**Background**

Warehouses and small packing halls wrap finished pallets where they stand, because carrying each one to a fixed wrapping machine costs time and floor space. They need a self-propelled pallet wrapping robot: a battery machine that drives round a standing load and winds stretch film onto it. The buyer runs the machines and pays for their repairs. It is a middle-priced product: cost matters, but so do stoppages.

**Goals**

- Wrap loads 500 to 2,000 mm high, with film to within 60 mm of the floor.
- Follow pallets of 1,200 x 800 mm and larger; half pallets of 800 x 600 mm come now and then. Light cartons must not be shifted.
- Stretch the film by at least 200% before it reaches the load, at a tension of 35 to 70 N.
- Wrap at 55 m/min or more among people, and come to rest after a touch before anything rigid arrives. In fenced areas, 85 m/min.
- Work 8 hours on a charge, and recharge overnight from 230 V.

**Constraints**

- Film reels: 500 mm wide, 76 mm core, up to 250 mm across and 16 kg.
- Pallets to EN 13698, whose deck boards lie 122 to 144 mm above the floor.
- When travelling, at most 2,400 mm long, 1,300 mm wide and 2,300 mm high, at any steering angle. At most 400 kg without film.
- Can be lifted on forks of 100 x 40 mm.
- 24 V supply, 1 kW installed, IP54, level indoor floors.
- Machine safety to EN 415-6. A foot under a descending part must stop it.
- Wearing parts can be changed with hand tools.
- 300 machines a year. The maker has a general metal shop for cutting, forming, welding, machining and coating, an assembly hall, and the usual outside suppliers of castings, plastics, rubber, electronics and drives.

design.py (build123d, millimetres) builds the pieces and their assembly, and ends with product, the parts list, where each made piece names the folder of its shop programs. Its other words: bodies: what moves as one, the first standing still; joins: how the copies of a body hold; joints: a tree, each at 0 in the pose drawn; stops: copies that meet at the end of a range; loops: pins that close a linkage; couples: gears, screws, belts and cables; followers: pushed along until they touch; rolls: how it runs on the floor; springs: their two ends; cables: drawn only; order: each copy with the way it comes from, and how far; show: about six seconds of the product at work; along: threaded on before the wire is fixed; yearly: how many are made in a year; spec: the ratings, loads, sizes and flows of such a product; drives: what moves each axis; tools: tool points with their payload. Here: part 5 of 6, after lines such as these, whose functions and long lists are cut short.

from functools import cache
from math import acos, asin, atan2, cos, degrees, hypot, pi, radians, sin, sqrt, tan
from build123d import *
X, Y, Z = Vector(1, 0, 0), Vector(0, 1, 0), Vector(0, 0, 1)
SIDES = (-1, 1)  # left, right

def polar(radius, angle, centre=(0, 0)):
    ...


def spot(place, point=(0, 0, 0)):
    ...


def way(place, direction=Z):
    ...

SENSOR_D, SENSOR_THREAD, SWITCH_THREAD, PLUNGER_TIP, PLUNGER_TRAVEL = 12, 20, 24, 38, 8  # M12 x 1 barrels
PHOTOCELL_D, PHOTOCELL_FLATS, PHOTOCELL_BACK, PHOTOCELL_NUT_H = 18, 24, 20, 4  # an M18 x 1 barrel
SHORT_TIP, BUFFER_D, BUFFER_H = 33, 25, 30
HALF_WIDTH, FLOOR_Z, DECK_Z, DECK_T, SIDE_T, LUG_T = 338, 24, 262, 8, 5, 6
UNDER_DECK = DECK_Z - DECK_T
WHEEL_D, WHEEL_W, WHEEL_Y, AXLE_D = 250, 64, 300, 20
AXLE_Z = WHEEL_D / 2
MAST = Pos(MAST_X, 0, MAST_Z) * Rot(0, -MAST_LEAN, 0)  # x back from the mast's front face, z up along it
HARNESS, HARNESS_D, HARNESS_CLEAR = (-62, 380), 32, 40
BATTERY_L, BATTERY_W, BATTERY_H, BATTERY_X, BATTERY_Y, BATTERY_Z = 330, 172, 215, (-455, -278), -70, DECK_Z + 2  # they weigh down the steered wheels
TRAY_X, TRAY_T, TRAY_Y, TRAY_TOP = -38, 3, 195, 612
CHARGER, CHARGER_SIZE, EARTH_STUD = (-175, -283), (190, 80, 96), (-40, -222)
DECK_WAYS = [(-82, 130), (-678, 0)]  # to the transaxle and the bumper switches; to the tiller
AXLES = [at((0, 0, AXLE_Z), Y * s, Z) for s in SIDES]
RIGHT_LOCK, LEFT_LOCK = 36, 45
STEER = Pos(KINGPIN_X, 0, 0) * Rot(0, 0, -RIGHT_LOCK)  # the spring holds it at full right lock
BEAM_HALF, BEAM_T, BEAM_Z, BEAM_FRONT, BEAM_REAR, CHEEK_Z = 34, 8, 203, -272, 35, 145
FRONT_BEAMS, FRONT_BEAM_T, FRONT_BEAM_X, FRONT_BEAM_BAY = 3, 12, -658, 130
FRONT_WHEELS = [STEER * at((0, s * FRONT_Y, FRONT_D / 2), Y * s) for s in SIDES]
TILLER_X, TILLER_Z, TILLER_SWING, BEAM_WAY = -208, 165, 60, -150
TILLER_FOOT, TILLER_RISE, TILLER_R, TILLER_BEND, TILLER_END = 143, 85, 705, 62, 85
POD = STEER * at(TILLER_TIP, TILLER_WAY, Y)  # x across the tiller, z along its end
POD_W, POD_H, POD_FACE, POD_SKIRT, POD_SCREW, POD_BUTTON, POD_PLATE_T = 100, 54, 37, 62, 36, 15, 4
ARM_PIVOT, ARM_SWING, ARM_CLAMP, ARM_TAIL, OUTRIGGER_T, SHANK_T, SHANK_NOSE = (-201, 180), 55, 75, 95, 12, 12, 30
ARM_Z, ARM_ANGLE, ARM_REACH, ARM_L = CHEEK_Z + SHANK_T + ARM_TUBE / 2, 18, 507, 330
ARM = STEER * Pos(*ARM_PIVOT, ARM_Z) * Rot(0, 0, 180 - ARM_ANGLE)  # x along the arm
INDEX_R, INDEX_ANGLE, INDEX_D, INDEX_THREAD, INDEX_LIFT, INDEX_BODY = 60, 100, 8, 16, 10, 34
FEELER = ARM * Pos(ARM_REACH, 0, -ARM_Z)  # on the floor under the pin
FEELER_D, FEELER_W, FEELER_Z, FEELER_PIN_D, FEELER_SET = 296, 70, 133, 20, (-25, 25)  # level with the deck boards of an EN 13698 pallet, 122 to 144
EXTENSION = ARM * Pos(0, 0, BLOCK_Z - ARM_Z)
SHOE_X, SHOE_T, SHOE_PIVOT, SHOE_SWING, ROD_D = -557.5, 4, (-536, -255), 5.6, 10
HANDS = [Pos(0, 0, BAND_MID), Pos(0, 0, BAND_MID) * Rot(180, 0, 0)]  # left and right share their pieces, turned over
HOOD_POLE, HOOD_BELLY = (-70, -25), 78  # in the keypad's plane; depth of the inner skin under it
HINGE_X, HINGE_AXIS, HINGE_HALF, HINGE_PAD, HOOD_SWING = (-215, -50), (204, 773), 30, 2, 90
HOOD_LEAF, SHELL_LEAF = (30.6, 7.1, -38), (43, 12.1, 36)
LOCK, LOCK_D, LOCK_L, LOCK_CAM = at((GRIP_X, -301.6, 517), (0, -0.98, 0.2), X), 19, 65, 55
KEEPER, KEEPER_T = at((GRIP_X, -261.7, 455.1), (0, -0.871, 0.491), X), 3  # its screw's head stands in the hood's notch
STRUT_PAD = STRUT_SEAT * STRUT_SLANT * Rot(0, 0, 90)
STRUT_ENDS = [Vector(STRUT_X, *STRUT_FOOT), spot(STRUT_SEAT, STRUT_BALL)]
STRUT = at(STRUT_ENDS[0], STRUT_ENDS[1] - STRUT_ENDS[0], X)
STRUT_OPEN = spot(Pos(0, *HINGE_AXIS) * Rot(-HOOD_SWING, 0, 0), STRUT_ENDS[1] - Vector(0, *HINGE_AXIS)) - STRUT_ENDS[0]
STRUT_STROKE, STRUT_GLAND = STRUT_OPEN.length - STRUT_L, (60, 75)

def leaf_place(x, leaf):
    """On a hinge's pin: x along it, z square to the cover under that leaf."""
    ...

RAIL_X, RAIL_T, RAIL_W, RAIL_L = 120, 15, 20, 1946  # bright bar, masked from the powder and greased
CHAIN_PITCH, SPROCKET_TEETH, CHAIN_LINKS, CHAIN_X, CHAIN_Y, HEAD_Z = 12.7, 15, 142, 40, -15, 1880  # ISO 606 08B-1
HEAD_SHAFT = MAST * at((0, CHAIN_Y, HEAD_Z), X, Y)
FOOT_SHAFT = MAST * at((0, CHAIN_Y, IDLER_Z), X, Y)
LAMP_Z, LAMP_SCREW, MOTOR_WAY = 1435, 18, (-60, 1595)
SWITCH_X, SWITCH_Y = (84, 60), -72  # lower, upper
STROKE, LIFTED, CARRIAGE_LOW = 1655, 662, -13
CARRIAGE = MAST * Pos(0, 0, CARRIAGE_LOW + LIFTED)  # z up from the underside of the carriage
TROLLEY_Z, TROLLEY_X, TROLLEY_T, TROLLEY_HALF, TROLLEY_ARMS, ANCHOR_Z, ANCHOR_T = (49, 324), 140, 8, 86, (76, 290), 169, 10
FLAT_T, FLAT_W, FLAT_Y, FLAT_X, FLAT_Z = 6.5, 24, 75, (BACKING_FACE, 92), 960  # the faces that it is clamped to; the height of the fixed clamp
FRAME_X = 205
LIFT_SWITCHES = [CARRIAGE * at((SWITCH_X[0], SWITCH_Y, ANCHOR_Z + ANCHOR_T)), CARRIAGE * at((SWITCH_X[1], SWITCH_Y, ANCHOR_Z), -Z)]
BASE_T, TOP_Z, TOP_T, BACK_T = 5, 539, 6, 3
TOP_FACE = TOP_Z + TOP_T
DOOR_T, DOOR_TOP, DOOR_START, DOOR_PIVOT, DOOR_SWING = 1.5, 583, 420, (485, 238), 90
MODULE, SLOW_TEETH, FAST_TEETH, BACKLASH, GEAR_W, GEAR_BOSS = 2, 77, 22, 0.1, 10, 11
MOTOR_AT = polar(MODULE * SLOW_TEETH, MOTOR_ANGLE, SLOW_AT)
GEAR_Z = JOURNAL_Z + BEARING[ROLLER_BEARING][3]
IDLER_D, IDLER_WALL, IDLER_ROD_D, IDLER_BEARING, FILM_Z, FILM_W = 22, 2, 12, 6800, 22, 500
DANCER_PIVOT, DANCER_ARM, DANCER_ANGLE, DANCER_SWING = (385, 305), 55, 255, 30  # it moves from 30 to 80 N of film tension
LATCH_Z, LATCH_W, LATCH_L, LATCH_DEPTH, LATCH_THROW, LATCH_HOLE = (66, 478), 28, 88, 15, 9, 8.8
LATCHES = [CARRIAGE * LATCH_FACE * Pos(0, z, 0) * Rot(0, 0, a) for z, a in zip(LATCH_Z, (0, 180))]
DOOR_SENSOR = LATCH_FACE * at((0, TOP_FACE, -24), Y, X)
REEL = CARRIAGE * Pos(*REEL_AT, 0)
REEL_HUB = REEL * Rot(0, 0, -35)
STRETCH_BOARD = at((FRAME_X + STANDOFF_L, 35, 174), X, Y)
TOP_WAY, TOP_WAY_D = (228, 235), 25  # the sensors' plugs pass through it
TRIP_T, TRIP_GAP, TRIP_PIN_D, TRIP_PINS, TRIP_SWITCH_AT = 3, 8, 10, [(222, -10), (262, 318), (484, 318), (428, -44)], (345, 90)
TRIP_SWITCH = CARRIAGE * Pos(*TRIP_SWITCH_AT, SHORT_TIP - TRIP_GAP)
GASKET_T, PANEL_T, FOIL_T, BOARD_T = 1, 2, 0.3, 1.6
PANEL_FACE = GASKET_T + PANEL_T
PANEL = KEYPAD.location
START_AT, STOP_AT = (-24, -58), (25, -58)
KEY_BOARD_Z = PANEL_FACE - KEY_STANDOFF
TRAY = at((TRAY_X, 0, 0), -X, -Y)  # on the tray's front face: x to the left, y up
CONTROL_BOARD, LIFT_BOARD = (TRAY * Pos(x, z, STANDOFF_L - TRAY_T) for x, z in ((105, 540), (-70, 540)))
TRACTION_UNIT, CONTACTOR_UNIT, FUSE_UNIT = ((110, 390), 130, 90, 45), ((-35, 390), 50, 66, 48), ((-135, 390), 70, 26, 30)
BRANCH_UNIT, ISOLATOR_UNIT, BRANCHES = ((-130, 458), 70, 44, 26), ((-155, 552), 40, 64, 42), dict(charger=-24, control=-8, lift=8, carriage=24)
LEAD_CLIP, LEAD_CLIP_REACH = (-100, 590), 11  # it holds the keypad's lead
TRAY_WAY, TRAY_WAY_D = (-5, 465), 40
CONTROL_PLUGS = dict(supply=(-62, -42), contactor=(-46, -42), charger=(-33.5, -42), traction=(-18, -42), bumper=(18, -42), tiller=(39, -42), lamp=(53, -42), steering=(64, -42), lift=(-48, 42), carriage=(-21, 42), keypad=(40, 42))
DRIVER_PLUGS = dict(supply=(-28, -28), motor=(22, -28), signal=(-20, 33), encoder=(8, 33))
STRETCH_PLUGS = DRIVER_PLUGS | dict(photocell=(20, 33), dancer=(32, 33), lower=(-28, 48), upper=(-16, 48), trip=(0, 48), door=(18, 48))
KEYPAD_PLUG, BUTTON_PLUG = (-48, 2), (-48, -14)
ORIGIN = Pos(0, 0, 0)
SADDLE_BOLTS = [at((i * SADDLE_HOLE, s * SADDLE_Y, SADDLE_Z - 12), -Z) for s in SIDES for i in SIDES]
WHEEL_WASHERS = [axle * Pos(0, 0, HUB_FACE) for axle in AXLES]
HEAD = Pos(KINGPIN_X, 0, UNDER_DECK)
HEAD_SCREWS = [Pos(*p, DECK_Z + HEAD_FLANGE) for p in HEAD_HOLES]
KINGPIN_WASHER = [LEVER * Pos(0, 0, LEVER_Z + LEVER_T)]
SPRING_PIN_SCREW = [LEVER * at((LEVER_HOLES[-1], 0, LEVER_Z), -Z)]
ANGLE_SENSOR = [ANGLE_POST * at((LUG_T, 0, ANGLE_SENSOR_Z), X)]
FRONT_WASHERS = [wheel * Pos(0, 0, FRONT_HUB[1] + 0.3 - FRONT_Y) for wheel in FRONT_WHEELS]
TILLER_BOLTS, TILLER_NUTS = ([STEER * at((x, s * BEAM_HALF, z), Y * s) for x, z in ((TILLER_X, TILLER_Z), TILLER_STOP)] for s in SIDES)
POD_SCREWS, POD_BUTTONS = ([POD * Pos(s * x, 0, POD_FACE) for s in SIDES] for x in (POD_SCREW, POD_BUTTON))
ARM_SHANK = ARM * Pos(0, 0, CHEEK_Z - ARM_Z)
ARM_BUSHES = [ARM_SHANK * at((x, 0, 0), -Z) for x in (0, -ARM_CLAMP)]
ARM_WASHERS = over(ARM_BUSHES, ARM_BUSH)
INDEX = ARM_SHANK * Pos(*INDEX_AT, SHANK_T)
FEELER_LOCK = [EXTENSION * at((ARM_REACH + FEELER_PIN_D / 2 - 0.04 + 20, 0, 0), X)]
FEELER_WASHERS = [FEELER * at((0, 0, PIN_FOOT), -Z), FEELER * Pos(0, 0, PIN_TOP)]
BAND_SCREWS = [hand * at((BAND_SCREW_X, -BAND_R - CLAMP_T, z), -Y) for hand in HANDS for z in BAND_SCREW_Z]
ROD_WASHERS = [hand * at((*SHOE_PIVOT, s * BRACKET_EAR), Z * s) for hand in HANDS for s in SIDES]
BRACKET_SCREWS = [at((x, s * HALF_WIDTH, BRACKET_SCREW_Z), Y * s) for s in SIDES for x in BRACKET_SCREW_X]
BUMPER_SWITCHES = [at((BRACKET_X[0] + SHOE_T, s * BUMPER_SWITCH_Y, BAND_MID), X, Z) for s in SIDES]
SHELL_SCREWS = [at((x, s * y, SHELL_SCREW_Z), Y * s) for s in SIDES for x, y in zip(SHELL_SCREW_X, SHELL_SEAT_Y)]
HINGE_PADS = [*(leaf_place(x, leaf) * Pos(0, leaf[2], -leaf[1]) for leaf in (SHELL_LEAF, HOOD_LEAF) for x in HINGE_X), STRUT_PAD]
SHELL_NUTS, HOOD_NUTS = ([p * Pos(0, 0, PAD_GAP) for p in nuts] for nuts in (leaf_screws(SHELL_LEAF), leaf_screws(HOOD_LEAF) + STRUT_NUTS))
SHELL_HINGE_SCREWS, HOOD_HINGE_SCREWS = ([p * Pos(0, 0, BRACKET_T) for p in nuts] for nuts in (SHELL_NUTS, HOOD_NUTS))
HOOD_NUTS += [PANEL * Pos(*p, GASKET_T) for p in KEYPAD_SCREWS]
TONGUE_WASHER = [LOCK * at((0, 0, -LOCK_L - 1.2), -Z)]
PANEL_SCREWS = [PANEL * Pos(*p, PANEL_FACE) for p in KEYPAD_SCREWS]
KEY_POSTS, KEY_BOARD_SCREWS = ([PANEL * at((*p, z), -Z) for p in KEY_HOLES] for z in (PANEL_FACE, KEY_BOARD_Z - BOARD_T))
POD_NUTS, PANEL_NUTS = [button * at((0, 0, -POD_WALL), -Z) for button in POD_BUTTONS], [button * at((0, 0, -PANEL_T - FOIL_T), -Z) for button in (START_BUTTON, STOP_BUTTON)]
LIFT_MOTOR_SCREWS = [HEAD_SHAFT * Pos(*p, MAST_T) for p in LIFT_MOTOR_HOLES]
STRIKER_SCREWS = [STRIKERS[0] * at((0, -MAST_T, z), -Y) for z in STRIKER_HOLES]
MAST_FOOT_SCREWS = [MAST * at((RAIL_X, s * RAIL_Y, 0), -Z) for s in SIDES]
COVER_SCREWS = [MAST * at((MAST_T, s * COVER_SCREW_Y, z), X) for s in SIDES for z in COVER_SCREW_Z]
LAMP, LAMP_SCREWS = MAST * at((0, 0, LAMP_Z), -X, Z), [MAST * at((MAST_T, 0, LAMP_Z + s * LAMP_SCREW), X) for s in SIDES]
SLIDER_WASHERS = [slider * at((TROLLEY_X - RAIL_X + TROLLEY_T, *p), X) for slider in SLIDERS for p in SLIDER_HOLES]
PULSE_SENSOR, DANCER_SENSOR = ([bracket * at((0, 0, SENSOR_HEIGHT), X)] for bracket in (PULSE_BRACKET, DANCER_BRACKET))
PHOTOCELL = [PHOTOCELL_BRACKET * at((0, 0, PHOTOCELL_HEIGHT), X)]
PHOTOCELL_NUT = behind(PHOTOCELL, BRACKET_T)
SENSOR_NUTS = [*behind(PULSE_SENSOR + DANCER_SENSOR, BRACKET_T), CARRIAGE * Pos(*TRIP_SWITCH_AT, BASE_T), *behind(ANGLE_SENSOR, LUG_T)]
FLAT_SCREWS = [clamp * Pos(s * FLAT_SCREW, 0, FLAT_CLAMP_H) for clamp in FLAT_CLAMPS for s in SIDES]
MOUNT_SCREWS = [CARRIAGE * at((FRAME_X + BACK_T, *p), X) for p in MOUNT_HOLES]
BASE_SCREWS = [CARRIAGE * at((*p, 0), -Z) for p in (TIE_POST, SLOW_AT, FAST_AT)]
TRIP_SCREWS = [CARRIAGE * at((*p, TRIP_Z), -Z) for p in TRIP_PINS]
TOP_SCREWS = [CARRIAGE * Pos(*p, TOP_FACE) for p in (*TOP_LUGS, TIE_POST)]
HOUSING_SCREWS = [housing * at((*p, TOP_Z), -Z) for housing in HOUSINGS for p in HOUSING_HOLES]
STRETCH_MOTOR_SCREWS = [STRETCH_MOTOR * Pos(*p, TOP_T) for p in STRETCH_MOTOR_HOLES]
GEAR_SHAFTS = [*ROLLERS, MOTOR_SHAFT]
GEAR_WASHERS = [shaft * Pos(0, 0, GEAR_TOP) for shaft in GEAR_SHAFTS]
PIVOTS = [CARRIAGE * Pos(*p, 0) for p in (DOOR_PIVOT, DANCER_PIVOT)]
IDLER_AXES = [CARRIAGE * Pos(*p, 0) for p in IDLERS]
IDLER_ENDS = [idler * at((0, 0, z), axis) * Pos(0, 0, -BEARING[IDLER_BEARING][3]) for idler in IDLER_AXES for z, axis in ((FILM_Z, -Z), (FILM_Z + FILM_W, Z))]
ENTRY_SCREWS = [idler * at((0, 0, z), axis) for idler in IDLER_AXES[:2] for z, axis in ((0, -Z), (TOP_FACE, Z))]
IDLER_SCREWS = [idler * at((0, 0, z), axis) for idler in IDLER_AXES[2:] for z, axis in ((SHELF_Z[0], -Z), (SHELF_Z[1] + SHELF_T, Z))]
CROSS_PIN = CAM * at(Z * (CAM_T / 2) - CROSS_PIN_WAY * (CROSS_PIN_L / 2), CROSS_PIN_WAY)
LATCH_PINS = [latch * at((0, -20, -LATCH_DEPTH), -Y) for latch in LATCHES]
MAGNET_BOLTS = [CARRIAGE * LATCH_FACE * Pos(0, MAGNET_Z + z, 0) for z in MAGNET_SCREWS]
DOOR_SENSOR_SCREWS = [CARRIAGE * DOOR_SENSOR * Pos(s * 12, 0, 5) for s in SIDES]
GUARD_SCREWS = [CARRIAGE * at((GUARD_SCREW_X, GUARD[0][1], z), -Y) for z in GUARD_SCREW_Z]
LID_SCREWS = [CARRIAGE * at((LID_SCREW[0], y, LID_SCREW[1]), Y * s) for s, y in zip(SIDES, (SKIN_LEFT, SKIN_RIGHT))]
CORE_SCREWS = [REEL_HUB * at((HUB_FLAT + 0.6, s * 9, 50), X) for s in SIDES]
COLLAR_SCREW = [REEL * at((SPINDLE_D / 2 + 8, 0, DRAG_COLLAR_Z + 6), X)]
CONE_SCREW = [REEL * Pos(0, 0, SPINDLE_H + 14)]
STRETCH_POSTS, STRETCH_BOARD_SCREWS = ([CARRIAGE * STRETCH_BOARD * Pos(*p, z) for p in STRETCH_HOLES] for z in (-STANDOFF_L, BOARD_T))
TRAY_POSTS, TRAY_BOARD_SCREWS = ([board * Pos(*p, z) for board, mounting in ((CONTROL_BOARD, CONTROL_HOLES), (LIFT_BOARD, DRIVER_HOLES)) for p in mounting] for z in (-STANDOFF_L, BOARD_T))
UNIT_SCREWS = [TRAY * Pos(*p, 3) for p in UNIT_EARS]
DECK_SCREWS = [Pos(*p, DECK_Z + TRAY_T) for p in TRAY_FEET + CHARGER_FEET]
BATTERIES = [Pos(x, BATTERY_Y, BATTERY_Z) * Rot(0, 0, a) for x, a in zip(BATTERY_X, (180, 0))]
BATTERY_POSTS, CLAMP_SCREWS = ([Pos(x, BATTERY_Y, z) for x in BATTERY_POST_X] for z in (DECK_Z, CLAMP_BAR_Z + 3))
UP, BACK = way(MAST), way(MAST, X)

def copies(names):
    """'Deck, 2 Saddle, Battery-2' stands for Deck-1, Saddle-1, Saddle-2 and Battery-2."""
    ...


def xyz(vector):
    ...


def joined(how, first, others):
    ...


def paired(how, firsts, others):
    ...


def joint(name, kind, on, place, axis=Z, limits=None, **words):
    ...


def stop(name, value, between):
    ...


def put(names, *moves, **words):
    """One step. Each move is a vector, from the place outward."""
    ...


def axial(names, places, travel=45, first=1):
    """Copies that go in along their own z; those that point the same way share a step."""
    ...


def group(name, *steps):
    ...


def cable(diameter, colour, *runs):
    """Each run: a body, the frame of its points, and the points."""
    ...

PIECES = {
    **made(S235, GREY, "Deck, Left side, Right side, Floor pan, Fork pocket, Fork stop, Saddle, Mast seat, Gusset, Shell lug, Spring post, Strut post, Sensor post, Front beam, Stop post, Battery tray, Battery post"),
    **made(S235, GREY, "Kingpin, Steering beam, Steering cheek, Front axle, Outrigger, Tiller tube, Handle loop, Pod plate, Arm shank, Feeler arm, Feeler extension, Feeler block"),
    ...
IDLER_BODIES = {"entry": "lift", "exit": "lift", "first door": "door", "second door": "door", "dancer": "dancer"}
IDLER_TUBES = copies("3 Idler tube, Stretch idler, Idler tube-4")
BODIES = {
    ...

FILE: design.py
    **{f"{side} wheel": copies(f"Half shaft-{k}, Wheel key-{k}, Rear hub-{k}, Rear tyre-{k}, Wheel washer-{k}, Wheel bolt-{k}") for k, side in ((1, "left"), (2, "right"))},
    "steering": copies("Steering beam, Beam grommet, 2 Steering cheek, Kingpin, 2 Kingpin inner ring, Kingpin spacer, Kingpin collar, Steering lever, Kingpin washer, Kingpin bolt, Spring pin, Spring pin screw, Front axle, "
                       "2 Front washer, 2 Front wheel screw, Outrigger, 2 Tiller sleeve, 2 Tiller bolt, 2 Tiller nut"),
    "feeler arm": copies("Feeler arm, Arm shank, 2 Arm bush, 2 Arm washer, 2 Arm bolt, Index body, Feeler extension, Feeler block, Feeler lock screw"),
    "index pin": copies("Index pin"),
    **{f"{side} front wheel": copies(f"Front hub-{k}, Front tyre-{k}") for k, side in ((1, "left"), (2, "right"))},
    "tiller": copies("Tiller tube, 2 Handle loop, Pod plate, Button pod, 2 Pod screw, 2 Drive button, 2 Drive button cap, 2 Drive button nut"),
    "feeler height": copies("Feeler pin, 2 Feeler washer, 2 Feeler screw"),
    "feeler wheel": copies("Feeler hub, Feeler tyre"),
    "left bumper": copies("Bumper band, Clamp strip-1, Bumper shoe-1, 4 Band screw"),
    "right bumper": copies("Clamp strip-2, Bumper shoe-2, Band screw-5, Band screw-6, Band screw-7, Band screw-8"),
    **{f"{side} bumper switch": copies(f"Bumper switch plunger-{k}") for k, side in ((1, "left"), (2, "right"))},
    "hood": copies("Hood, 10 Hood rivet nut, Hinge pad-3, Hinge pad-4, Hinge pad-5, 2 Hood leaf, 6 Hood leaf screw, Strut bracket, Ball stud-2, Stud nut-2, Lock barrel, Lock wedge, Lock nut, Keypad gasket, Keypad plate, Key foil, 2 Function window, Value window, "
                   "11 Keypad standoff, Keypad board, 11 Keypad board screw, 4 Keypad screw, Start button, Start button cap, Emergency stop button, Emergency stop mushroom, 2 Keypad button nut"),
    "strut rod": copies("Strut rod"),
    "strut tube": copies("Strut tube"),
    "lock": copies("Lock plug, Lock tongue, Tongue washer, Tongue screw"),
    "lift sprocket": copies("Lift shaft, Sprocket key, Pulse wheel, Drive sprocket, Sprocket washer, Sprocket screw"),
    "idler sprocket": copies("Idler sprocket"),
    "lift": copies("Trolley plate, 2 Trolley arm, Trolley flange, Chain anchor, Chain lug, Trolley grommet, Back grommet, Cable clamp-2, Cable clamp screw-3, Cable clamp screw-4, 4 Slider, 8 Slider washer, 8 Slider screw, 2 Lift switch, Base plate, Back plate, 3 Top lug, 4 Carriage screw, Tie post, 3 Base screw, "
                   "Top plate, Carriage grommet, Finger guard, 4 Top screw, 2 Lid lug, Sensor bracket, Photocell bracket, Dancer sensor, Photocell, Photocell nut, Trip switch, Sensor nut-2, Sensor nut-3, 2 Roller stub, 2 Lower inner ring, 2 Bearing housing, 6 Housing screw, 2 Upper outer ring, "
                   "Stretch gearmotor, 4 Stretch motor screw, 4 Pivot bush, 2 Pivot shim, Door sensor, 2 Door sensor screw, 2 Cam stop, Spring anchor, Dancer spring, 2 Idler rod, 4 Idler inner ring, 4 Idler spacer, "
                   "4 Entry idler screw, 4 Carriage standoff, Stretch driver board, 4 Stretch board screw, Motor guard, 3 Guard screw, 3 Guard nut, Carriage lid, 2 Lid screw, Reel spindle, "
                   "Drag disc, Drag washer, Drag spring, Drag collar, Collar set screw, Reel cone, Cone washer, Cone screw"),
    **{f"{end} switch": copies(f"Lift switch plunger-{k}") for k, end in ((1, "lower"), (2, "upper"))},
    "trip plate": copies("Trip plate, 4 Trip pin, 4 Trip screw, Floor pad"),
    "trip switch": copies("Trip switch plunger"),
    "stretch drive": copies("Stretch shaft, Gear key-3, Motor gear, Gear washer-3, Gear screw-3"),
    **{f"{name.lower()} roller": copies(f"Roller core-{k}, Roller foot-{k}, Roller head-{k}, Roller cover-{k}, Lower outer ring-{k}, Upper inner ring-{k}, Gear key-{k}, {name} gear, Gear washer-{k}, Gear screw-{k}")
       for k, name in ((1, "Slow"), (2, "Fast"))},
    "door": copies("Door, 2 Door shelf, Pivot rod-1, 2 Latch, Door magnet, 2 Magnet screw, Idler rod-3, Idler rod-4, Idler inner ring-5, Idler inner ring-6, Idler inner ring-7, Idler inner ring-8, 4 Idler screw"),
    **{f"{end} latch": copies(f"Latch slider-{k}, Latch pin-{k}") for k, end in ((1, "lower"), (2, "upper"))},
    "dancer": copies("Dancer rod, 2 Dancer arm, Dancer cam, Cross pin, Cam pin, Idler rod-5, Idler inner ring-9, Idler inner ring-10, Idler screw-5, Idler screw-6"),
    **{f"{name} idler": copies(f"{IDLER_TUBES[k - 1]}, Idler outer ring-{2 * k - 1}, Idler outer ring-{2 * k}") for k, name in enumerate(IDLER_BODIES, 1)},
    "reel": copies("Reel hub, Core spring, 2 Core spring screw, Film reel"),
}

JOINS = [  # steel is MIG-welded, then coated
    *joined("weld", "Deck", "Left side, Right side, Floor pan, 2 Fork pocket, 2 Saddle, Mast seat, 2 Gusset, 8 Shell lug, Spring post, Strut post, Sensor post, Front beam-1, Battery tray, 2 Battery post"),
    *joined("weld", "Front beam-2", "Front beam-1, Front beam-3"),
    *joined("weld", "Front beam-3", "2 Stop post"),
    *joined("weld", "Mast seat", "Left side, Right side, 2 Gusset"),
    *joined("weld", "Floor pan", "Left side, Right side"),
    *joined("weld", "Fork pocket-2", "2 Fork stop"),
    *joined("weld", "Steering beam", "Kingpin, 2 Steering cheek"),
    *joined("weld", "Front axle", "2 Steering cheek"),
    *joined("weld", "Outrigger", "2 Steering cheek"),
    *joined("weld", "Tiller tube", "2 Handle loop, Pod plate"),
    *joined("weld", "Feeler arm", "Arm shank, Feeler extension"),
    *joined("weld", "Feeler extension", "Feeler block"),
    *joined("weld", "Mast", "Mast cap, Eye bar, 2 Guide rail, Backing plate, Partition, 5 Cable strap, Clamp pad, Pulse sensor bracket, Upper striker"),
    *joined("weld", "Mast cap", "Eye bar"),
    *joined("weld", "Backing plate", "Tension lug, Partition"),
    *joined("weld", "Tension plate", "Idler axle"),
    *joined("weld", "Head cover", "Head lid, Head strap"),
    *joined("weld", "Trolley plate", "2 Trolley arm, Chain anchor"),
    *joined("weld", "Chain anchor", "Chain lug"),
    *joined("weld", "Trolley flange", "2 Trolley arm"),
    *joined("weld", "Base plate", "Back plate, Reel spindle"),
    *joined("weld", "Back plate", "3 Top lug"),
    *joined("weld", "Top plate", "2 Lid lug, Sensor bracket, Photocell bracket, Finger guard, Spring anchor"),
    *joined("weld", "Door", "2 Door shelf"),
    *joined("weld", "Pivot rod-1", "2 Door shelf"),
    *joined("weld", "Dancer rod", "2 Dancer arm"),
    *paired("press", "2 Roller core", "2 Roller foot"),
    *paired("press", "2 Roller core", "2 Roller head"),
    *paired("overmould", "2 Roller cover", "2 Roller core"),
    *joined("press", "Steering head", "2 Kingpin outer ring"),
    *paired("press", "2 Roller foot", "2 Lower outer ring"),
    *paired("press", "2 Roller head", "2 Upper inner ring"),
    *paired("press", "2 Bearing housing", "2 Upper outer ring"),
    *paired("press", "2 Stop post", "2 Stop sleeve"),
    *joined("press", "Base plate", "2 Pivot bush"),
    *joined("press", "Top plate", "Pivot bush-3, Pivot bush-4, 2 Cam stop"),
    *joined("press", "Dancer cam", "Cam pin, Cross pin"),
    *joined("press", "Dancer rod", "Cross pin"),
    *paired("press", "2 Latch slider", "2 Latch pin"),
    *[[seats[k // 2], f"Idler {ring} ring-{k + 1}", "press"] for seats, ring in ((IDLER_TUBES, "outer"), (copies("5 Idler rod"), "inner")) for k in range(len(IDLER_ENDS))],
    *joined("press", "Keypad plate", "11 Keypad standoff"),
    *joined("press", "Back plate", "4 Carriage standoff, 3 Guard nut"),
    *joined("press", "Mast", "8 Strip nut"),
    *paired("press", "Head strap, Head lid, Head strap, Head lid", "4 Head cover nut"),
    *joined("press", "Electrics tray", "10 Tray standoff, 11 Unit nut"),
    # Rivet nuts are upset behind the wall
    *joined("crimp", "Shell", "4 Shell rivet nut"),
    *joined("crimp", "Hood", "10 Hood rivet nut"),
    *joined("snap", "Door", "2 Latch"),
    *joined("glue", "Keypad plate", "2 Function window, Value window, Key foil"),
    *paired("glue", "8 Shell lug", "8 Shell pad"),
    *joined("glue", "Battery clamp", "Battery pad"),
    *joined("glue", "Battery tray", "7 Battery liner"),
    *joined("glue", "Shell", "2 Hood buffer"),
    *joined("glue", "Mast cap", "Upper buffer"),
    *joined("glue", "Base plate", "Drag disc"),
    *joined("glue", "Trip plate", "Floor pad"),
    *joined("rests", "Film reel", "Reel hub"),
]

HINGE = leaf_place(HINGE_X[0], SHELL_LEAF)
UNLATCHED = {"lower latch": LATCH_THROW, "upper latch": LATCH_THROW}
JOINTS = [
    *[joint(f"{side} wheel", "hinge", "chassis", Pos(0, s * WHEEL_Y, AXLE_Z), -Y) for s, side in zip(SIDES, ("left", "right"))],
    joint("steering", "hinge", "chassis", HEAD, Z, (0, RIGHT_LOCK + LEFT_LOCK)),
    *[joint(f"{side} front wheel", "hinge", "steering", place, Z * -s) for s, side, place in zip(SIDES, ("left", "right"), FRONT_WHEELS)],
    joint("tiller", "hinge", "steering", STEER * Pos(TILLER_X, 0, TILLER_Z), -Y, (0, TILLER_SWING), holds_by="hand"),
    joint("feeler arm", "hinge", "steering", ARM_SHANK, -Z, (0, ARM_SWING), after={"index pin": INDEX_LIFT}, holds_by=copies("Index pin, Outrigger")),
    joint("index pin", "slide", "feeler arm", INDEX, Z, (0, INDEX_LIFT), holds_by=copies("Index pin, Index body")),
    joint("feeler height", "slide", "feeler arm", EXTENSION * Pos(ARM_REACH, 0, 0), Z, FEELER_SET, holds_by=copies("Feeler lock screw, Feeler pin")),
    joint("feeler wheel", "hinge", "feeler height", FEELER * Pos(0, 0, FEELER_Z)),
    *[joint(f"{side} bumper", "hinge", "chassis", hand * Pos(*SHOE_PIVOT, 0), Z, (0, SHOE_SWING)) for side, hand in zip(("left", "right"), HANDS)],
    *[joint(f"{side} bumper switch", "slide", "chassis", place, Z, (0, PLUNGER_TRAVEL)) for side, place in zip(("left", "right"), BUMPER_SWITCHES)],
    joint("hood", "hinge", "chassis", HINGE, -X, (0, HOOD_SWING), after={"lock": 90, "tiller": TILLER_SWING}, holds_by=copies("Strut tube, Strut rod")),
    joint("strut rod", "hinge", "chassis", STRUT, X, (0, round(STRUT_OPEN.get_angle(way(STRUT)), 1))),
    joint("strut tube", "slide", "strut rod", STRUT, Z, (0, round(STRUT_STROKE, 1))),
    joint("lock", "hinge", "hood", LOCK, Z, (0, 90), holds_by=copies("Lock plug, Lock barrel")),
    joint("lift", "slide", "chassis", CARRIAGE * Pos(RAIL_X, 0, ANCHOR_Z), Z, (-LIFTED, STROKE - LIFTED)),
    joint("lift sprocket", "hinge", "chassis", HEAD_SHAFT * Pos(0, 0, CHAIN_X)),
    joint("idler sprocket", "hinge", "chassis", FOOT_SHAFT * Pos(0, 0, CHAIN_X)),
    *[joint(f"{end} switch", "slide", "lift", place, Z, (0, PLUNGER_TRAVEL)) for end, place in zip(("lower", "upper"), LIFT_SWITCHES)],
    joint("trip plate", "slide", "lift", CARRIAGE * Pos(*TRIP_SWITCH_AT, 0), Z, (0, TRIP_GAP), holds_by="load"),
    joint("trip switch", "slide", "lift", TRIP_SWITCH, Z, (0, PLUNGER_TRAVEL)),
    *[joint(name, "hinge", "lift", shaft * Pos(0, 0, GEAR_Z)) for name, shaft in zip(("slow roller", "fast roller", "stretch drive"), GEAR_SHAFTS)],
    joint("door", "hinge", "lift", PIVOTS[0], Z, (0, DOOR_SWING), after=UNLATCHED, holds_by="hand"),
    *[joint(f"{end} latch", "slide", "door", LATCHES[k], Y, (0, LATCH_THROW), holds_by=copies(f"Latch slider-{k + 1}, Latch-{k + 1}")) for k, end in enumerate(("lower", "upper"))],
    joint("dancer", "hinge", "lift", PIVOTS[1], Z, (0, DANCER_SWING)),
    *[joint(f"{name} idler", "hinge", on, place * Pos(0, 0, FILM_Z)) for (name, on), place in zip(IDLER_BODIES.items(), IDLER_AXES)],
    joint("reel", "hinge", "lift", REEL * Pos(0, 0, FILM_Z)),
]


def idler_group(k):
    return group(f"idler {k}", put(IDLER_TUBES[k - 1]), put(f"Idler rod-{k}", UP * 520), *[put(f"Idler inner ring-{n}, Idler outer ring-{n}", UP * (25 * s)) for s, n in zip(SIDES, (2 * k - 1, 2 * k))])


def roller_group(k):
    return group(f"roller {k}", put(f"Roller core-{k}"), put(f"Roller cover-{k}", in_place="poured"), put(f"Roller foot-{k}", UP * -35), put(f"Roller head-{k}", UP * 35), put(f"Lower inner ring-{k}, Lower outer ring-{k}", UP * -25))


def guide_group(k):
    ends = ROD_WASHERS[2 * k - 2 : 2 * k]
    return group(f"bumper guide {k}", put(f"Bumper bracket-{k}"), put(f"Bumper switch-{k}, Bumper switch plunger-{k}", X * 80), put(f"Bumper spring-{k}", X * -40), put(f"Bumper shoe-{k}", X * -60), put(f"Bumper rod-{k}", Z * 130),
                 axial("Rod washer", ends, first=2 * k - 1), axial("Rod bolt", ends, first=2 * k - 1), put(f"Shoe screw-{k}", X * -60), put(f"Shoe nut-{k}", X * 70))


ACROSS, AHEAD, FACE = way(STEER, Y), way(STEER, -X), way(PANEL)
ORDER = [
    # The chassis is welded and coated.
    put("Deck"), put("2 Fork pocket", Z * -60), put("Fork stop-1", Y * -60), put("Fork stop-2", Y * 60), put("2 Saddle", Z * -110), put("Mast seat", BACK * 40), put("Left side", Z * -260), put("Right side", Z * -260), put("Floor pan", Z * -260),
    put("2 Gusset", X * -130), put("8 Shell lug", Z * 50), put("Spring post, Strut post, Sensor post", Z * 30), put("Battery tray", Z * 50), put("2 Battery post", Z * 50),
    *[put(f"Front beam-{k + 1}", X * -150) for k in range(FRONT_BEAMS)], put("2 Stop post", Z * -90), axial("Shell pad", SHELL_SCREWS, 20), put("2 Deck grommet", Z * 20),
    put("2 Bulkhead grommet", X * -200),
    guide_group(1), put("@bumper guide 1", X * -150), guide_group(2), put("@bumper guide 2", X * -150), axial("Bracket screw", BRACKET_SCREWS),
    # Traction
    put("Transaxle, 2 Half shaft", Z * -220), axial("Saddle screw", SADDLE_BOLTS), put("2 Wheel key", Z * 15), axial("Rear hub, Rear tyre", AXLES, 80),
    axial("Wheel washer", WHEEL_WASHERS), axial("Wheel bolt", WHEEL_WASHERS),
    # Steering
    group("steering head", put("Steering head"), put("Kingpin inner ring-1, Kingpin outer ring-1", Z * -25), put("Kingpin spacer", Z * 90), put("Kingpin inner ring-2, Kingpin outer ring-2", Z * 25)),
    put("@steering head", Z * 30), axial("Head screw", HEAD_SCREWS, 100),
    put("2 Stop sleeve", Z * -45),
    group("steering frame", put("Steering beam"), put("2 Steering cheek", Z * -20), put("Kingpin", Z * 30), put("Front axle", ACROSS * 200), put("Outrigger", Z * -20), put("Beam grommet", Z * 15),
          axial("Front hub, Front tyre", FRONT_WHEELS, 70), axial("Front washer", FRONT_WASHERS), axial("Front wheel screw", FRONT_WASHERS)),
    put("@steering frame", Z * -200), put("Kingpin collar", Z * 20), put("Sensor nut-4", Z * 30), axial("Steering sensor", ANGLE_SENSOR),
    group("lever", put("Steering lever"), put("Spring pin", Z * 20), axial("Spring pin screw", SPRING_PIN_SCREW)),
    put("@lever", Z * 30), put("Kingpin washer", Z * 20), axial("Kingpin bolt", KINGPIN_WASHER), put("Steering spring", Z * 60),
    # The mast is built lying down.
    group("mast",
          put("Mast"), put("4 Strip nut", BACK * -10, Y * 50, BACK * 40), put("Strip nut-5, Strip nut-6, Strip nut-7, Strip nut-8", BACK * -10, Y * -50, BACK * 40),
          put("2 Guide rail", UP * -2000), put("Backing plate", UP * -540), put("Tension lug", BACK * 170), put("5 Cable strap", UP * 2000), put("Pulse sensor bracket", BACK * 180), put("Upper striker", Y * 60, BACK * 130), put("Mast grommet", BACK * -15),
          put("Clamp pad", Y * -75, BACK * 170), put("Partition", BACK * 170), group("mast cap", put("Mast cap"), put("Eye bar", UP * -30)), put("@mast cap", UP * 40),
          put("Upper buffer", UP * -30, BACK * 60), put("Lifting eye", UP * 40), put("Pulse sensor", Y * 22, BACK * 30, Y * -45, BACK * 140), put("Sensor nut-1", Y * -25, BACK * 170),
          put("Cable clamp-1", BACK * 20, UP * 80, Y * -75, BACK * 150), put("2 Cable clamp screw", BACK * 20, UP * 80, Y * -75, BACK * 150),
          put("Lift gearmotor, Lift shaft", BACK * -60), axial("Lift motor screw", LIFT_MOTOR_SCREWS, 170), put("Sprocket key", Y * 12, BACK * 170), put("Pulse wheel", BACK * 170),
          put("Drive sprocket", BACK * 170), put("Sprocket washer", BACK * 140), put("Sprocket screw", BACK * 150),
          group("head lid", put("Head lid"), put("Head cover nut-2, Head cover nut-4", BACK * -10)), group("head strap", put("Head strap"), put("Head cover nut-1, Head cover nut-3", BACK * -10)),
          group("head cover", put("Head cover"), put("@head lid", UP * 50), put("@head strap", BACK * 20)),
          put("@head cover", BACK * -120), axial("Head cover screw", COVER_SCREWS, 180), put("Lamp base, Lamp lens", BACK * -30), axial("Lamp screw", LAMP_SCREWS, 180),
          group("trolley", put("Trolley plate"), put("2 Trolley arm", BACK * 20), put("Trolley flange", BACK * 20), put("Chain anchor", BACK * -20), put("Chain lug", UP * 50), put("Trolley grommet, Cable clamp-2", BACK * -20), axial("Cable clamp screw", FLAT_SCREWS[2:], first=3),
                put("4 Slider", BACK * -20), axial("Slider washer", SLIDER_WASHERS, 35), axial("Slider screw", SLIDER_WASHERS, 35), axial("Lift switch, Lift switch plunger", LIFT_SWITCHES, 50)),
          put("@trolley", UP * -1020), put("Lower striker", UP * -360), axial("Striker screw", STRIKER_SCREWS),
          group("tensioner", put("Tension plate"), put("Idler axle", BACK * 20), put("Idler sprocket, Idler sprocket bearing", BACK * 20), put("Idler washer", BACK * 15), put("Idler bolt", BACK * 25)),
          put("@tensioner", UP * -120), put("2 Tension washer", BACK * 90, Y * 15, BACK * 90), put("2 Tension lock screw", BACK * 100, Y * 15, BACK * 90), put("Tension screw", UP * 35, BACK * 170),
          put("Chain", in_place="threaded"), group("mast foot", put("Mast foot"), put("Lift buffer", UP * 20)), put("@mast foot", UP * -50), axial("Mast foot screw", MAST_FOOT_SCREWS),
          put("Cover strip-1", BACK * 14, Y * -100), put("Cover strip-2", BACK * 14, Y * 100), put("4 Strip screw", BACK * 15, Y * -80), put("Strip screw-5, Strip screw-6, Strip screw-7, Strip screw-8", BACK * 15, Y * 80)),
    put("Seat grommet", BACK * 20), put("@mast", BACK * 200), put("4 Mast washer", BACK * -45, Z * 300, X * -900), put("4 Mast bolt", BACK * -45, Z * 300, X * -900),
    # Electrics
    put("Charger", Z * 300),
    group("tray", put("Electrics tray"), put("10 Tray standoff, 11 Unit nut, Tray grommet", X * 20), put("Control board, Lift driver board", X * -30), axial("Board screw", TRAY_BOARD_SCREWS),
          put("Traction controller, Main contactor, Main fuse, Branch fuse block, Battery switch, Cable clip", X * -50), axial("Unit screw", UNIT_SCREWS)),
    put("@tray", Z * 400), put("3 Deck screw", Z * 45, X * -120, Z * 400), axial("Deck screw", DECK_SCREWS[3:], 400, 4), put("Earth washer", Z * 400), put("Earth screw", Z * 400),
    put("7 Battery liner", Z * 400), put("2 Battery", Z * 400), group("battery clamp", put("Battery clamp"), put("Battery pad", Z * -20)), put("@battery clamp", Z * 200), axial("Battery clamp screw", CLAMP_SCREWS, 200),

    # The hood is hung on the shell, and both are lowered over the chassis. The gas spring's lower stud drops into its post; its nut is fitted with the hood open, not from below
    group("covers",
          put("Shell"), put("Lock keeper", way(KEEPER) * -20), axial("Keeper screw", [KEEPER], 20), put("2 Hood buffer", FACE * 30), axial("Shell rivet nut", SHELL_NUTS), axial("Hinge pad", HINGE_PADS[:2]),
          group("hood",
                put("Hood"), axial("Hood rivet nut", HOOD_NUTS), axial("Hinge pad", HINGE_PADS[2:], first=3), axial("Shell leaf, Hood leaf", HINGE_PADS[2:3]), axial("Shell leaf, Hood leaf", HINGE_PADS[3:4], first=2),
                axial("Strut bracket", [STRUT_PAD]), axial("Hood leaf screw", HOOD_HINGE_SCREWS),
                axial("Lock barrel, Lock plug", [LOCK], 100), put("Lock wedge", way(LOCK) * -30), put("Lock nut", way(LOCK) * -20), put("Keypad gasket", FACE * 20),
                group("keypad", put("Keypad plate"), put("11 Keypad standoff", FACE * 20), put("2 Function window, Value window", FACE * 15), put("Key foil", FACE * 20), put("Keypad board", FACE * -20),
                      axial("Keypad board screw", KEY_BOARD_SCREWS), put("Start button, Start button cap", FACE * 40), put("Emergency stop button, Emergency stop mushroom", FACE * 65), axial("Keypad button nut", PANEL_NUTS, 60)),
                put("@keypad", FACE * 70), axial("Keypad screw", PANEL_SCREWS)),
          put("@hood", FACE * 300), axial("Shell leaf screw", SHELL_HINGE_SCREWS), put("Lock tongue", way(LOCK) * -20), axial("Tongue washer", TONGUE_WASHER, 20), axial("Tongue screw", TONGUE_WASHER),
          put("Strut rod, Strut tube, 2 Ball stud", X * -30, Z * -620), put("Stud nut-2", X * 20, Z * -620)),
    put("@covers", UP * 520, X * -1000), axial("Shell washer", SHELL_SCREWS), axial("Shell screw", SHELL_SCREWS), put("Stud nut-1", X * 140, Z * -550),
    # Tiller, feeler and bumper
    group("tiller", put("Tiller tube"), put("Handle loop-1", ACROSS * 20), put("Handle loop-2", ACROSS * -20), put("Pod plate", way(POD) * 20),
          group("pod", put("Button pod"), axial("Drive button, Drive button cap", POD_BUTTONS[:1]), axial("Drive button, Drive button cap", POD_BUTTONS[1:], first=2), axial("Drive button nut", POD_NUTS, 110)),
          put("@pod", way(POD) * 90), axial("Pod screw", POD_SCREWS, 50), put("Tiller sleeve-1", ACROSS * 60)),
    put("@tiller", AHEAD * 200), put("Tiller sleeve-2", AHEAD * 30), axial("Tiller bolt", TILLER_BOLTS, 90), axial("Tiller nut", TILLER_NUTS),
    group("feeler", put("Feeler arm"), put("Arm shank", Z * -20), put("Feeler extension", Z * 20), put("Feeler block", way(ARM, X) * 20), put("Index body, Index pin", Z * 70),
          put("Feeler pin", Z * -90), put("Feeler hub, Feeler tyre", Z * -80), axial("Feeler washer", FEELER_WASHERS), axial("Feeler screw", FEELER_WASHERS), axial("Feeler lock screw", FEELER_LOCK)),
    put("@feeler", Z * 10, way(ARM, X) * 200), axial("Arm bush", ARM_BUSHES), axial("Arm washer", ARM_WASHERS), axial("Arm bolt", ARM_WASHERS),
    put("Bumper band", Z * -150), put("Clamp strip-1", Y * -20), put("Clamp strip-2", Y * 20), axial("Band screw", BAND_SCREWS),
    # The carriage is built up on the trolley.
    group("carriage frame", put("Base plate"), put("Back plate", UP * 20), put("3 Top lug, Reel spindle", UP * 20), put("4 Carriage standoff, Back grommet", BACK * -20), put("3 Guard nut", Y * 10, BACK * 150),
          put("Stretch driver board", BACK * 140), axial("Stretch board screw", STRETCH_BOARD_SCREWS), put("Tie post, 2 Roller stub", UP * 550), axial("Base screw", BASE_SCREWS), put("2 Pivot bush", UP * 20),
          group("trip switch", put("Trip switch, Trip switch plunger"), put("Sensor nut-3", UP * -25)), put("@trip switch", UP * 550), put("4 Trip pin", UP * 20, BACK * 70, UP * 550)),
    put("@carriage frame", BACK * 60), axial("Carriage screw", MOUNT_SCREWS),
    roller_group(1), put("@roller 1", UP * 550), roller_group(2), put("@roller 2", UP * 550), put("Motor guard", Y * -110, BACK * -46, Y * -300), axial("Guard screw", GUARD_SCREWS), put("2 Pivot shim", UP * 550),
    group("door", put("Door"), put("2 Door shelf", BACK * -80), put("Pivot rod-1", UP * 550), idler_group(3), put("@idler 3", BACK * -60), idler_group(4), put("@idler 4", BACK * -60), axial("Idler screw", IDLER_SCREWS[:4]),
          axial("Latch, Latch slider", LATCHES[:1]), axial("Latch, Latch slider", LATCHES[1:], first=2), axial("Latch pin", LATCH_PINS, 55)),
    put("@door", UP * 600),
    group("dancer", put("Dancer rod"), put("Dancer arm-1", UP * -30), put("Dancer arm-2", UP * 60), idler_group(5), put("@idler 5", BACK * 40), axial("Idler screw", IDLER_SCREWS[4:], first=5)),
    put("@dancer", UP * 600),
    group("top plate", put("Top plate"), put("2 Lid lug, Sensor bracket, Photocell bracket, Finger guard, Spring anchor", UP * 20), put("Carriage grommet", UP * 15), put("Pivot bush-3, Pivot bush-4", UP * -20), put("2 Cam stop", UP * 20),
          put("2 Bearing housing", UP * 20), axial("Housing screw", HOUSING_SCREWS), put("Stretch gearmotor, Stretch shaft", UP * -70), axial("Stretch motor screw", STRETCH_MOTOR_SCREWS),
          axial("Dancer sensor", DANCER_SENSOR, 30), axial("Photocell", PHOTOCELL, 30), axial("Sensor nut", SENSOR_NUTS[1:2], 22, 2), axial("Photocell nut", PHOTOCELL_NUT, 22), put("Door sensor", UP * 20), axial("Door sensor screw", DOOR_SENSOR_SCREWS)),
    put("@top plate", UP * 300), axial("Top screw", TOP_SCREWS),
    put("Idler spacer-3, Idler spacer-4", Y * 60), idler_group(2), put("@idler 2", Y * 60), put("2 Idler spacer", Y * -40), idler_group(1), put("@idler 1", Y * -50), axial("Entry idler screw", ENTRY_SCREWS),
    group("trip plate", put("Trip plate"), put("Floor pad", UP * -15)), put("@trip plate", UP * -30), axial("Trip screw", TRIP_SCREWS),
    *[put(f"Upper inner ring-{k}, Upper outer ring-{k}", UP * 50) for k in (1, 2)],
    *[put(f"Gear key-{k}", way(shaft, X) * 8, UP * 40) for k, shaft in enumerate(GEAR_SHAFTS, 1)],
    put("Slow gear", UP * 40), put("Fast gear", UP * 40), put("Motor gear", UP * 40), axial("Gear washer", GEAR_WASHERS), axial("Gear screw", GEAR_WASHERS),
    group("cam", put("Dancer cam"), put("Cam pin", UP * 20)),
    put("@cam", UP * 40), axial("Cross pin", [CROSS_PIN]), put("Dancer spring", UP * 40), put("Door magnet", UP * 50), axial("Magnet screw", MAGNET_BOLTS),
    put("Carriage lid", UP * 110), axial("Lid screw", LID_SCREWS),
    # Reel holder and film
    put("Drag disc", UP * 420),
    group("reel hub", put("Reel hub"), put("Core spring", way(REEL_HUB, X) * 25), axial("Core spring screw", CORE_SCREWS, 25)),
    put("@reel hub", UP * 420), put("Drag washer", UP * 330), put("Drag spring", UP * 330), put("Drag collar", UP * 310), axial("Collar set screw", COLLAR_SCREW, 20),
    put("Reel cone", UP * 50), put("Cone washer", UP * 20), axial("Cone screw", CONE_SCREW), put("Film reel", UP * 420),
]


def plug(board, plugs, name, out=30):
    """Two points of a lead that leaves a board's connector."""
    return [spot(board, (*plugs[name], z)) for z in (BOARD_T + 6, BOARD_T + out)]


def control(name):
    return plug(CONTROL_BOARD, CONTROL_PLUGS, name)


def stud(unit, x, y):
    return spot(TRAY, (unit[0][0] + x, unit[0][1] + y, unit[3] + 6))


def pole(battery, side):
    return spot(BATTERIES[battery], (50, side * 130, BATTERY_H + 12))


def into_mast(dy, dz):
    """From the tray's front through the mast's seat."""
    return ("chassis", ORIGIN, (TRAY_X - 25, dy - TRAY_WAY[0], TRAY_WAY[1] + dz), (TRAY_X + 10, dy - TRAY_WAY[0], TRAY_WAY[1] + dz)), ("chassis", MAST, *[(x, HARNESS[0] + dy, HARNESS[1] + dz) for x in (-30, 6)])


def through_deck(dx, dy):
    x, y = DECK_WAYS[0]
    return [(x + dx, y + dy, z) for z in (DECK_Z + 18, UNDER_DECK - 14)]


def into_carriage(dy, dz):
    return [(x, dy, TROLLEY_ARMS[1] + dz) for x in (TROLLEY_X - 12, FRAME_X + 8)]


def to_stretch_board(name):
    return plug(STRETCH_BOARD, STRETCH_PLUGS, name, 26)[::-1]


def from_top(dx, dy, name):
    x, y, (mouth, socket) = TOP_WAY[0] + dx, TOP_WAY[1] + dy, to_stretch_board(name)
    return [(x, y, TOP_FACE + 12), (x, y, TOP_Z - 30), (x + 10, y - 60, 330), mouth + Vector(14, 22, 24), mouth, socket]


def up_the_corner(x, y, top):
    return [(20, y + 16, 415), (x + 6, y + 2, 450), (x, y, 540), (x, y, top)]


def carriage_loop(across, name):
    """A third of the flat cable's width, and the cores in it. The loop has slack for the whole stroke."""
    fixed, moving = FLAT_X[0] + FLAT_T / 2, FLAT_X[1] - FLAT_T / 2
    r, bottom, slant = (moving - fixed) / 2, FLAT_Z - (STROKE - LIFTED) / 2 - 22, (X + Y).normalized()
    rise = [((18, -68, 402), Y), ((18, -84, 470), Y), ((18, -84, 1010), Y), ((16, -68, 1060), (Y - Z).normalized()), ((7, 0, 1080), -Z), ((12, 60, 1060), (-Y - Z).normalized()), ((fixed, FLAT_Y, 1000), -Y)]
    rise += [((fixed, FLAT_Y, FLAT_Z - 40), -Y), *(((x, FLAT_Y, z), -Y) for x, z in (polar(r, a, (fixed + r, bottom + r)) for a in range(180, 361, 45)))]
    onward = [*(((moving, FLAT_Y, z), -Y) for z in (ANCHOR_Z - 30, ANCHOR_Z + 24)), ((102, 66, 218), -slant), ((116, 42, 232), -X), ((114, 12, 246), -slant), ((114, 0, 272), -Y)]
    strand = lambda path: [Vector(p) + side * across for p, side in path]
    return [*into_mast(across, -4), ("chassis", MAST, *strand(rise)), ("lift", CARRIAGE, *strand(onward), *into_carriage(-across, -4), (240, -across, 276), (262, -across, 235), *to_stretch_board(name))]


B_PLUS, B_MINUS, MOTOR_A, MOTOR_B = (stud(TRACTION_UNIT, x, 30) for x in (-45, -15, 15, 45))
FUSE_IN, FUSE_OUT = (stud(FUSE_UNIT, s * 24, 0) for s in SIDES)
SWITCH_IN, SWITCH_OUT = (stud(ISOLATOR_UNIT, 0, s * 23) for s in SIDES)
BRANCH_IN, BRANCH_OUT = ({name: stud(BRANCH_UNIT, x, s * 15) for name, x in BRANCHES.items()} for s in SIDES)
LINE, LOAD, COIL = (stud(CONTACTOR_UNIT, *p) for p in ((-13, -20), (13, -20), (13, 20)))
LIFT_PLUGS = {name: plug(LIFT_BOARD, DRIVER_PLUGS, name) for name in DRIVER_PLUGS}
CHARGER_LEADS = [(CHARGER[0] + CHARGER_SIZE[0] / 2, CHARGER[1] + y, DECK_Z + z) for y, z in ((20, 75), (20, 55), (-5, 30), (-5, 55))]
IN_CLIP = [spot(TRAY, (LEAD_CLIP[0] + x, LEAD_CLIP[1] + LEAD_CLIP_REACH, 4.5)) for x in (-10, 10)]
TILLER_CORE = [(TILLER_X + TILLER_R * (1 - cos(radians(a))), 0, TILLER_FOOT + TILLER_RISE + TILLER_R * sin(radians(a))) for a in (TILLER_BEND, 45, 30, 15, 0)]
# Rails. BAT: two 12 V gel batteries in series, 24 V, 60 A through the main fuse; the charger gives it 12 A through a 15 A fuse. The chassis is bonded to the charger's earth.
#   CONTROL: 24 V, 5 A, from BAT through the battery switch, a 7.5 A fuse and the control board's own; its 5 V, 1 A regulator feeds the logic and the keypad.
#   DRIVE: 24 V, 60 A, from BAT through the battery switch and the main contactor, whose coil hangs on two force-guided relays; its mirror contact reports a weld.
# Traction motor: controller on DRIVE, two 10 mm2 leads; its brake and encoder: one 6-core lead. It ramps at 0.5 m/s2, under a third of what would lift the steered wheels. Astern it runs at 12 m/min at most.
#   The brake's coil lies between the stop relays and the controller's brake output, so that either applies it; all these coils let go into suppressor diodes, within 35 ms.
# Lift motor (11 A, 18 at peak) and pulse sensor: lift driver board on DRIVE through a 25 A fuse, 2 x 4 and 3 x 0.34 mm2 up the mast. It chops at 18 A, 2000 N.
# Stretch motor (13 A, 31 at peak): stretch driver board on DRIVE through a 25 A fuse, by the flat cable (2 x 4 and 12 x 0.5 mm2). It chops at 32 A.
# Encoder, dancer sensor, door sensor, trip switch and both lift switches: each its own plug on the stretch driver board. Lamp and steering sensor: control board.
#   Each lift switch has a core of its own, which gates that way of the lift driver; the lower one is fed through the trip switch.
# Stop circuit, two channels, one relay each: emergency stop (keypad lead), both bumper switches, door sensor and trip switch; the charger's contact opens the first while its cord is in.
#   After a trip, holding the up key pulls a third relay, which bridges the trip switch alone and bars all travel; the way down stays gated, so the carriage can only rise.
# Tiller buttons: control board, through the tube. The astern button bridges the bumper switches alone, and bars forward travel, so the robot can be backed off what it has touched.
CABLES = [
    cable(8, "red", ("chassis", ORIGIN, pole(0, 1), (-460, -190, 506), (-270, -190, 506), pole(1, -1))),
    cable(8, "red", ("chassis", ORIGIN, pole(1, 1), (-180, 95, 497), (-125, 160, 440), FUSE_IN)),
    cable(8, "red", ("chassis", ORIGIN, FUSE_OUT, (-118, 125, 430), (-116, 150, 500), SWITCH_IN)),
    cable(8, "red", ("chassis", ORIGIN, SWITCH_OUT, (-125, 125, 560), (-132, 85, 450), (-118, 56, 385), LINE)),
    cable(8, "red", ("chassis", ORIGIN, LOAD, (-108, -20, 388), B_PLUS)),
    cable(8, "black", ("chassis", ORIGIN, pole(0, -1), (-460, 35, 518), (-230, -75, 528), (-125, -95, 488), B_MINUS)),
    cable(7, "red", ("chassis", ORIGIN, MOTOR_A, (-105, -115, 335), (-92, -40, 305), (-86, 90, 312), *through_deck(-4, -4), (-88, 85, 207), (-98, -50, 200), (-105, -95, 170))),
    cable(7, "black", ("chassis", ORIGIN, MOTOR_B, (-105, -140, 325), (-82, -40, 296), (-76, 88, 303), *through_deck(4, -4), (-78, 85, 207), (-90, -65, 207), (-105, -120, 170))),
    cable(5, "grey", ("chassis", ORIGIN, (-60, -80, 345), (-62, -55, 322), (-66, 90, 326), *through_deck(5, 4), (-72, 90, 218), (-80, -150, 210), (-100, -205, 185), (-105, -212, 162))),
    *[cable(5, "grey", ("chassis", ORIGIN, *control("bumper"), (-88, -105, 468), (-98, -45, 452), (-108, 30, 430), (-108, 128, 345), *through_deck(-2.5 + 2.5 * s, 5), (-100, 130, 200), (-190, s * 150 + 40, 186), (-320, s * 290, 110), *[spot(place, (0, 0, z)) for z in (135, 90, 33)]))
      for s, place in zip(SIDES, BUMPER_SWITCHES)],
    cable(3, "black", ("tiller", POD, *[(s * POD_BUTTON, 0, POD_FACE - z) for s, z in ((-1, 28), (-0.6, 38), (0.6, 38), (1, 28))])),
    cable(5, "grey", ("tiller", POD, (POD_BUTTON, 0, POD_FACE - 28)), ("tiller", STEER, *TILLER_CORE, (TILLER_X + 10, 0, TILLER_Z), (TILLER_X + 10, 0, TILLER_FOOT - 4)),
          ("steering", STEER, (TILLER_X + 24, 0, 128), (TILLER_X + 34, 0, 150), (BEAM_WAY, 0, 180), (BEAM_WAY, 0, BEAM_Z + 10)),
          ("chassis", ORIGIN, (*DECK_WAYS[1], UNDER_DECK - 8), (*DECK_WAYS[1], DECK_Z + 15), (-640, 75, 288), (-540, 118, 272), (-200, 118, 272), (-140, 70, 275), (-135, -120, 300), (-118, -150, 430), *control("tiller")[::-1])),
    cable(4, "grey", ("chassis", ORIGIN, spot(ANGLE_SENSOR[0], (0, 0, 24)), (-648, -84, 335), (-628, -86, 305), (-580, -48, 300), (-556, 0, 300), (-560, 70, 292), (-550, 112, 280), (-510, 118, 279), (-200, 118, 279), (-142, 66, 282), (-129, -122, 304), (-112, -162, 430), *control("steering")[::-1])),
    # The keypad's lead hangs in a loop, 630 long up to its clip; the open hood takes 550.
    cable(6, "grey", ("hood", PANEL, (*KEYPAD_PLUG, KEY_BOARD_Z - 8), (*HOOD_POLE, -100)),
          ("chassis", ORIGIN, (-280, -50, 620), (-310, 10, 560), (-250, 60, 540), (-160, 95, 575), (-95, 130, 596), (-55, 130, 600), *IN_CLIP, (-55, 40, 600), (-80, -100, 598), *control("keypad")[::-1])),
    cable(3, "black", ("hood", PANEL, (*STOP_AT, PANEL_FACE - 52), (0, -45, -54), (-38, -18, -35), (*BUTTON_PLUG, KEY_BOARD_Z - 8))),
    cable(3, "black", ("hood", PANEL, (*START_AT, PANEL_FACE - 28), (-32, -45, -38), (-45, -22, -30), (*BUTTON_PLUG, KEY_BOARD_Z - 8))),
    cable(4, "red", ("chassis", ORIGIN, FUSE_OUT, (-90, 135, 415), BRANCH_IN["charger"])),
    cable(4, "red", ("chassis", ORIGIN, SWITCH_OUT, (-106, 180, 555), (-104, 176, 470), (-88, 145, 432), BRANCH_IN["control"])),
    *[cable(4, "red", ("chassis", ORIGIN, LOAD, (-108, 55, 400), (-92, 100 + k, 428), BRANCH_IN[name])) for k, name in ((12, "lift"), (0, "carriage"))],
    cable(4, "red", ("chassis", ORIGIN, BRANCH_OUT["control"], (-100, 100, 486), (-104, -10, 488), *control("supply")[::-1])),
    cable(4, "black", ("chassis", ORIGIN, B_MINUS, (-98, -70, 470), *control("supply")[::-1])),
    cable(5, "grey", ("chassis", ORIGIN, *control("contactor"), (-104, -30, 460), COIL)),
    cable(5, "grey", ("chassis", ORIGIN, *control("traction"), (-78, -105, 465), (-62, -110, 435))),
    cable(5, "grey", ("chassis", ORIGIN, *control("lift"), (-90, 10, 578), *LIFT_PLUGS["signal"][::-1])),
    cable(4, "red", ("chassis", ORIGIN, BRANCH_OUT["lift"], (-90, 108, 495), *LIFT_PLUGS["supply"][::-1])),
    cable(4, "black", ("chassis", ORIGIN, B_MINUS, (-108, -20, 455), (-106, 80, 498), *LIFT_PLUGS["supply"][::-1])),
    cable(4, "red", ("chassis", ORIGIN, CHARGER_LEADS[0], (-62, -245, 350), (-100, -200, 440), (-128, -60, 470), (-112, 140, 482), BRANCH_OUT["charger"])),
    cable(4, "black", ("chassis", ORIGIN, CHARGER_LEADS[1], (-58, -240, 330), (-98, -195, 400), (-108, -130, 445), B_MINUS)),
    cable(4, "grey", ("chassis", ORIGIN, CHARGER_LEADS[3], (-50, -262, 320), (-88, -205, 385), (-100, -130, 465), (-92, -80, 486), *control("charger")[::-1])),
    cable(4, "green", ("chassis", ORIGIN, CHARGER_LEADS[2], (-55, -280, 288), (-44, -245, 270), (*EARTH_STUD, DECK_Z + 2))),
    cable(8, "black", ("chassis", ORIGIN, *LIFT_PLUGS["motor"], (-88, 25, 485)), *into_mast(0, 7),
          ("chassis", MAST, *up_the_corner(8, -93, 1540), (18, -76, 1585), (8, *MOTOR_WAY), (-12, *MOTOR_WAY), (-32, -30, 1598), (-42, 18, 1610), spot(MAST.inverse() * HEAD_SHAFT, (40, -250, -42)))),
    cable(4, "grey", ("chassis", ORIGIN, *control("lamp"), (-92, -60, 478)), *into_mast(-8, 5), ("chassis", MAST, *up_the_corner(6, -86, 1410), (8, -60, LAMP_Z), (12, -6, LAMP_Z), (0, 0, LAMP_Z))),
    cable(4, "grey", ("chassis", ORIGIN, *LIFT_PLUGS["encoder"], (-100, 45, 520), (-96, 20, 472)), *into_mast(8, 5),
          ("chassis", MAST, *up_the_corner(11, -85, 1770), (7, -60, 1792), (7, 60, 1792), (12, 84, 1808), (14, 86, 1840), (21, 82, 1874), spot(MAST.inverse() * PULSE_SENSOR[0], (0, 0, 24)))),
    cable(FLAT_T, "black", ("chassis", ORIGIN, *control("carriage"), (-105, -40, 540), (-98, 0, 485)), *carriage_loop(-8, "signal")),
    cable(FLAT_T, "black", ("chassis", ORIGIN, BRANCH_OUT["carriage"], (-94, 85, 476), (-90, 30, 468)), *carriage_loop(8, "supply")),
    cable(FLAT_T, "black", ("chassis", ORIGIN, B_MINUS, (-104, -60, 445), (-92, -5, 460)), *carriage_loop(0, "supply")),
    cable(8, "black", ("lift", CARRIAGE, *to_stretch_board("motor")[::-1], (275, 90, 185), (318, 160, 262), (*MOTOR_AT, TOP_Z - 235))),
    cable(4, "grey", ("lift", CARRIAGE, (MOTOR_AT[0] - 20, MOTOR_AT[1], TOP_Z - 235), (296, 150, 268), (262, 70, 222), *to_stretch_board("encoder"))),
    cable(4, "grey", ("lift", CARRIAGE, (SWITCH_X[0], SWITCH_Y, ANCHOR_Z + ANCHOR_T + 33), (90, -55, 250), (104, -12, 292), *into_carriage(-4, 5), (232, 10, 294), (248, 12, 256), *to_stretch_board("lower"))),
    cable(4, "grey", ("lift", CARRIAGE, (SWITCH_X[1], SWITCH_Y, ANCHOR_Z - 33), (66, -58, 122), (100, -56, 132), (106, -67, 160), (106, -67, 200), (96, -30, 262), (104, 0, 296), *into_carriage(4, 5), (234, 14, 296), (254, 20, 256), *to_stretch_board("upper"))),
    cable(4, "grey", ("lift", CARRIAGE, (*TRIP_SWITCH_AT, SHORT_TIP - TRIP_GAP + 33), (338, 88, 100), (290, 52, 208), *to_stretch_board("trip"))),
    cable(4, "grey", ("lift", CARRIAGE, spot(CARRIAGE.inverse() * PHOTOCELL[0], (0, 0, PHOTOCELL_BACK)), (258, 272, 562), (238, 252, 566), *from_top(-2, 4, "photocell"))),
    cable(4, "grey", ("lift", CARRIAGE, spot(CARRIAGE.inverse() * DANCER_SENSOR[0], (0, 0, 24)), (303, 300, 558), (296, 275, 553), (262, 248, 556), (242, 237, 566), *from_top(4, 1, "dancer"))),
    cable(4, "grey", ("lift", CARRIAGE, spot(DOOR_SENSOR, (0, 6, 14)), spot(DOOR_SENSOR, (0, 20, 12)), (400, -20, 553), (300, 0, 553), (240, 120, 556), (229, 213, 567), *from_top(-1, -4, "door"))),
]

product = {
    "name": "Self-propelled pallet wrapping robot",
    "yearly": 300,
    "pieces": PIECES,
    "bodies": BODIES,
    "joins": JOINS,
    "joints": JOINTS,
    "stops": [
        stop("steering", 0, "Steering beam, Stop sleeve-1"), stop("steering", RIGHT_LOCK + LEFT_LOCK, "Steering beam, Stop sleeve-2"),
        stop("tiller", 0, "Tiller tube, Steering beam"), stop("tiller", TILLER_SWING, "Tiller tube, Tiller sleeve-2"),
        stop("feeler arm", 0, "Arm bush-2, Outrigger"), stop("feeler arm", ARM_SWING, "Arm bush-2, Outrigger"),
        stop("feeler height", FEELER_SET[0], "Feeler washer-2, Feeler block"), stop("feeler height", FEELER_SET[1], "Feeler pin, Feeler block"),
        stop("left bumper", 0, "Bumper shoe-1, Shoe screw-1"), stop("left bumper", SHOE_SWING, "Clamp strip-1, Left side"),
        stop("right bumper", 0, "Bumper shoe-2, Shoe screw-2"), stop("right bumper", SHOE_SWING, "Clamp strip-2, Right side"),
        stop("trip plate", 0, "Trip pin, Base plate"), stop("trip plate", TRIP_GAP, "Trip plate, Base plate"),
        stop("lift", -LIFTED, "Trolley plate, Lift buffer"), stop("lift", STROKE - LIFTED, "Trolley plate, Upper buffer"),
        stop("hood", 0, "Hood, Hood buffer"), stop("hood", HOOD_SWING, "Strut tube, Strut rod"),
        stop("dancer", 0, "Dancer cam, Cam stop-1"), stop("dancer", DANCER_SWING, "Dancer cam, Cam stop-2"),
    ],
    "loops": [{"between": ["strut tube", "hood"], "at": xyz(STRUT_ENDS[1]), "axis": xyz(X)}],
    "couples": [
        {"follows": "lift sprocket", "drive": "lift", "ratio": 360 / (SPROCKET_TEETH * CHAIN_PITCH), "between": copies("Drive sprocket, Chain lug"), "belt": "Chain-1"},
        {"follows": "idler sprocket", "drive": "lift sprocket", "between": copies("Idler sprocket, Drive sprocket"), "belt": "Chain-1"},
        {"follows": "slow roller", "drive": "stretch drive", "ratio": -1, "between": copies("Slow gear, Motor gear")},
        {"follows": "fast roller", "drive": "stretch drive", "ratio": -SLOW_TEETH / FAST_TEETH, "between": copies("Fast gear, Motor gear")},
    ],
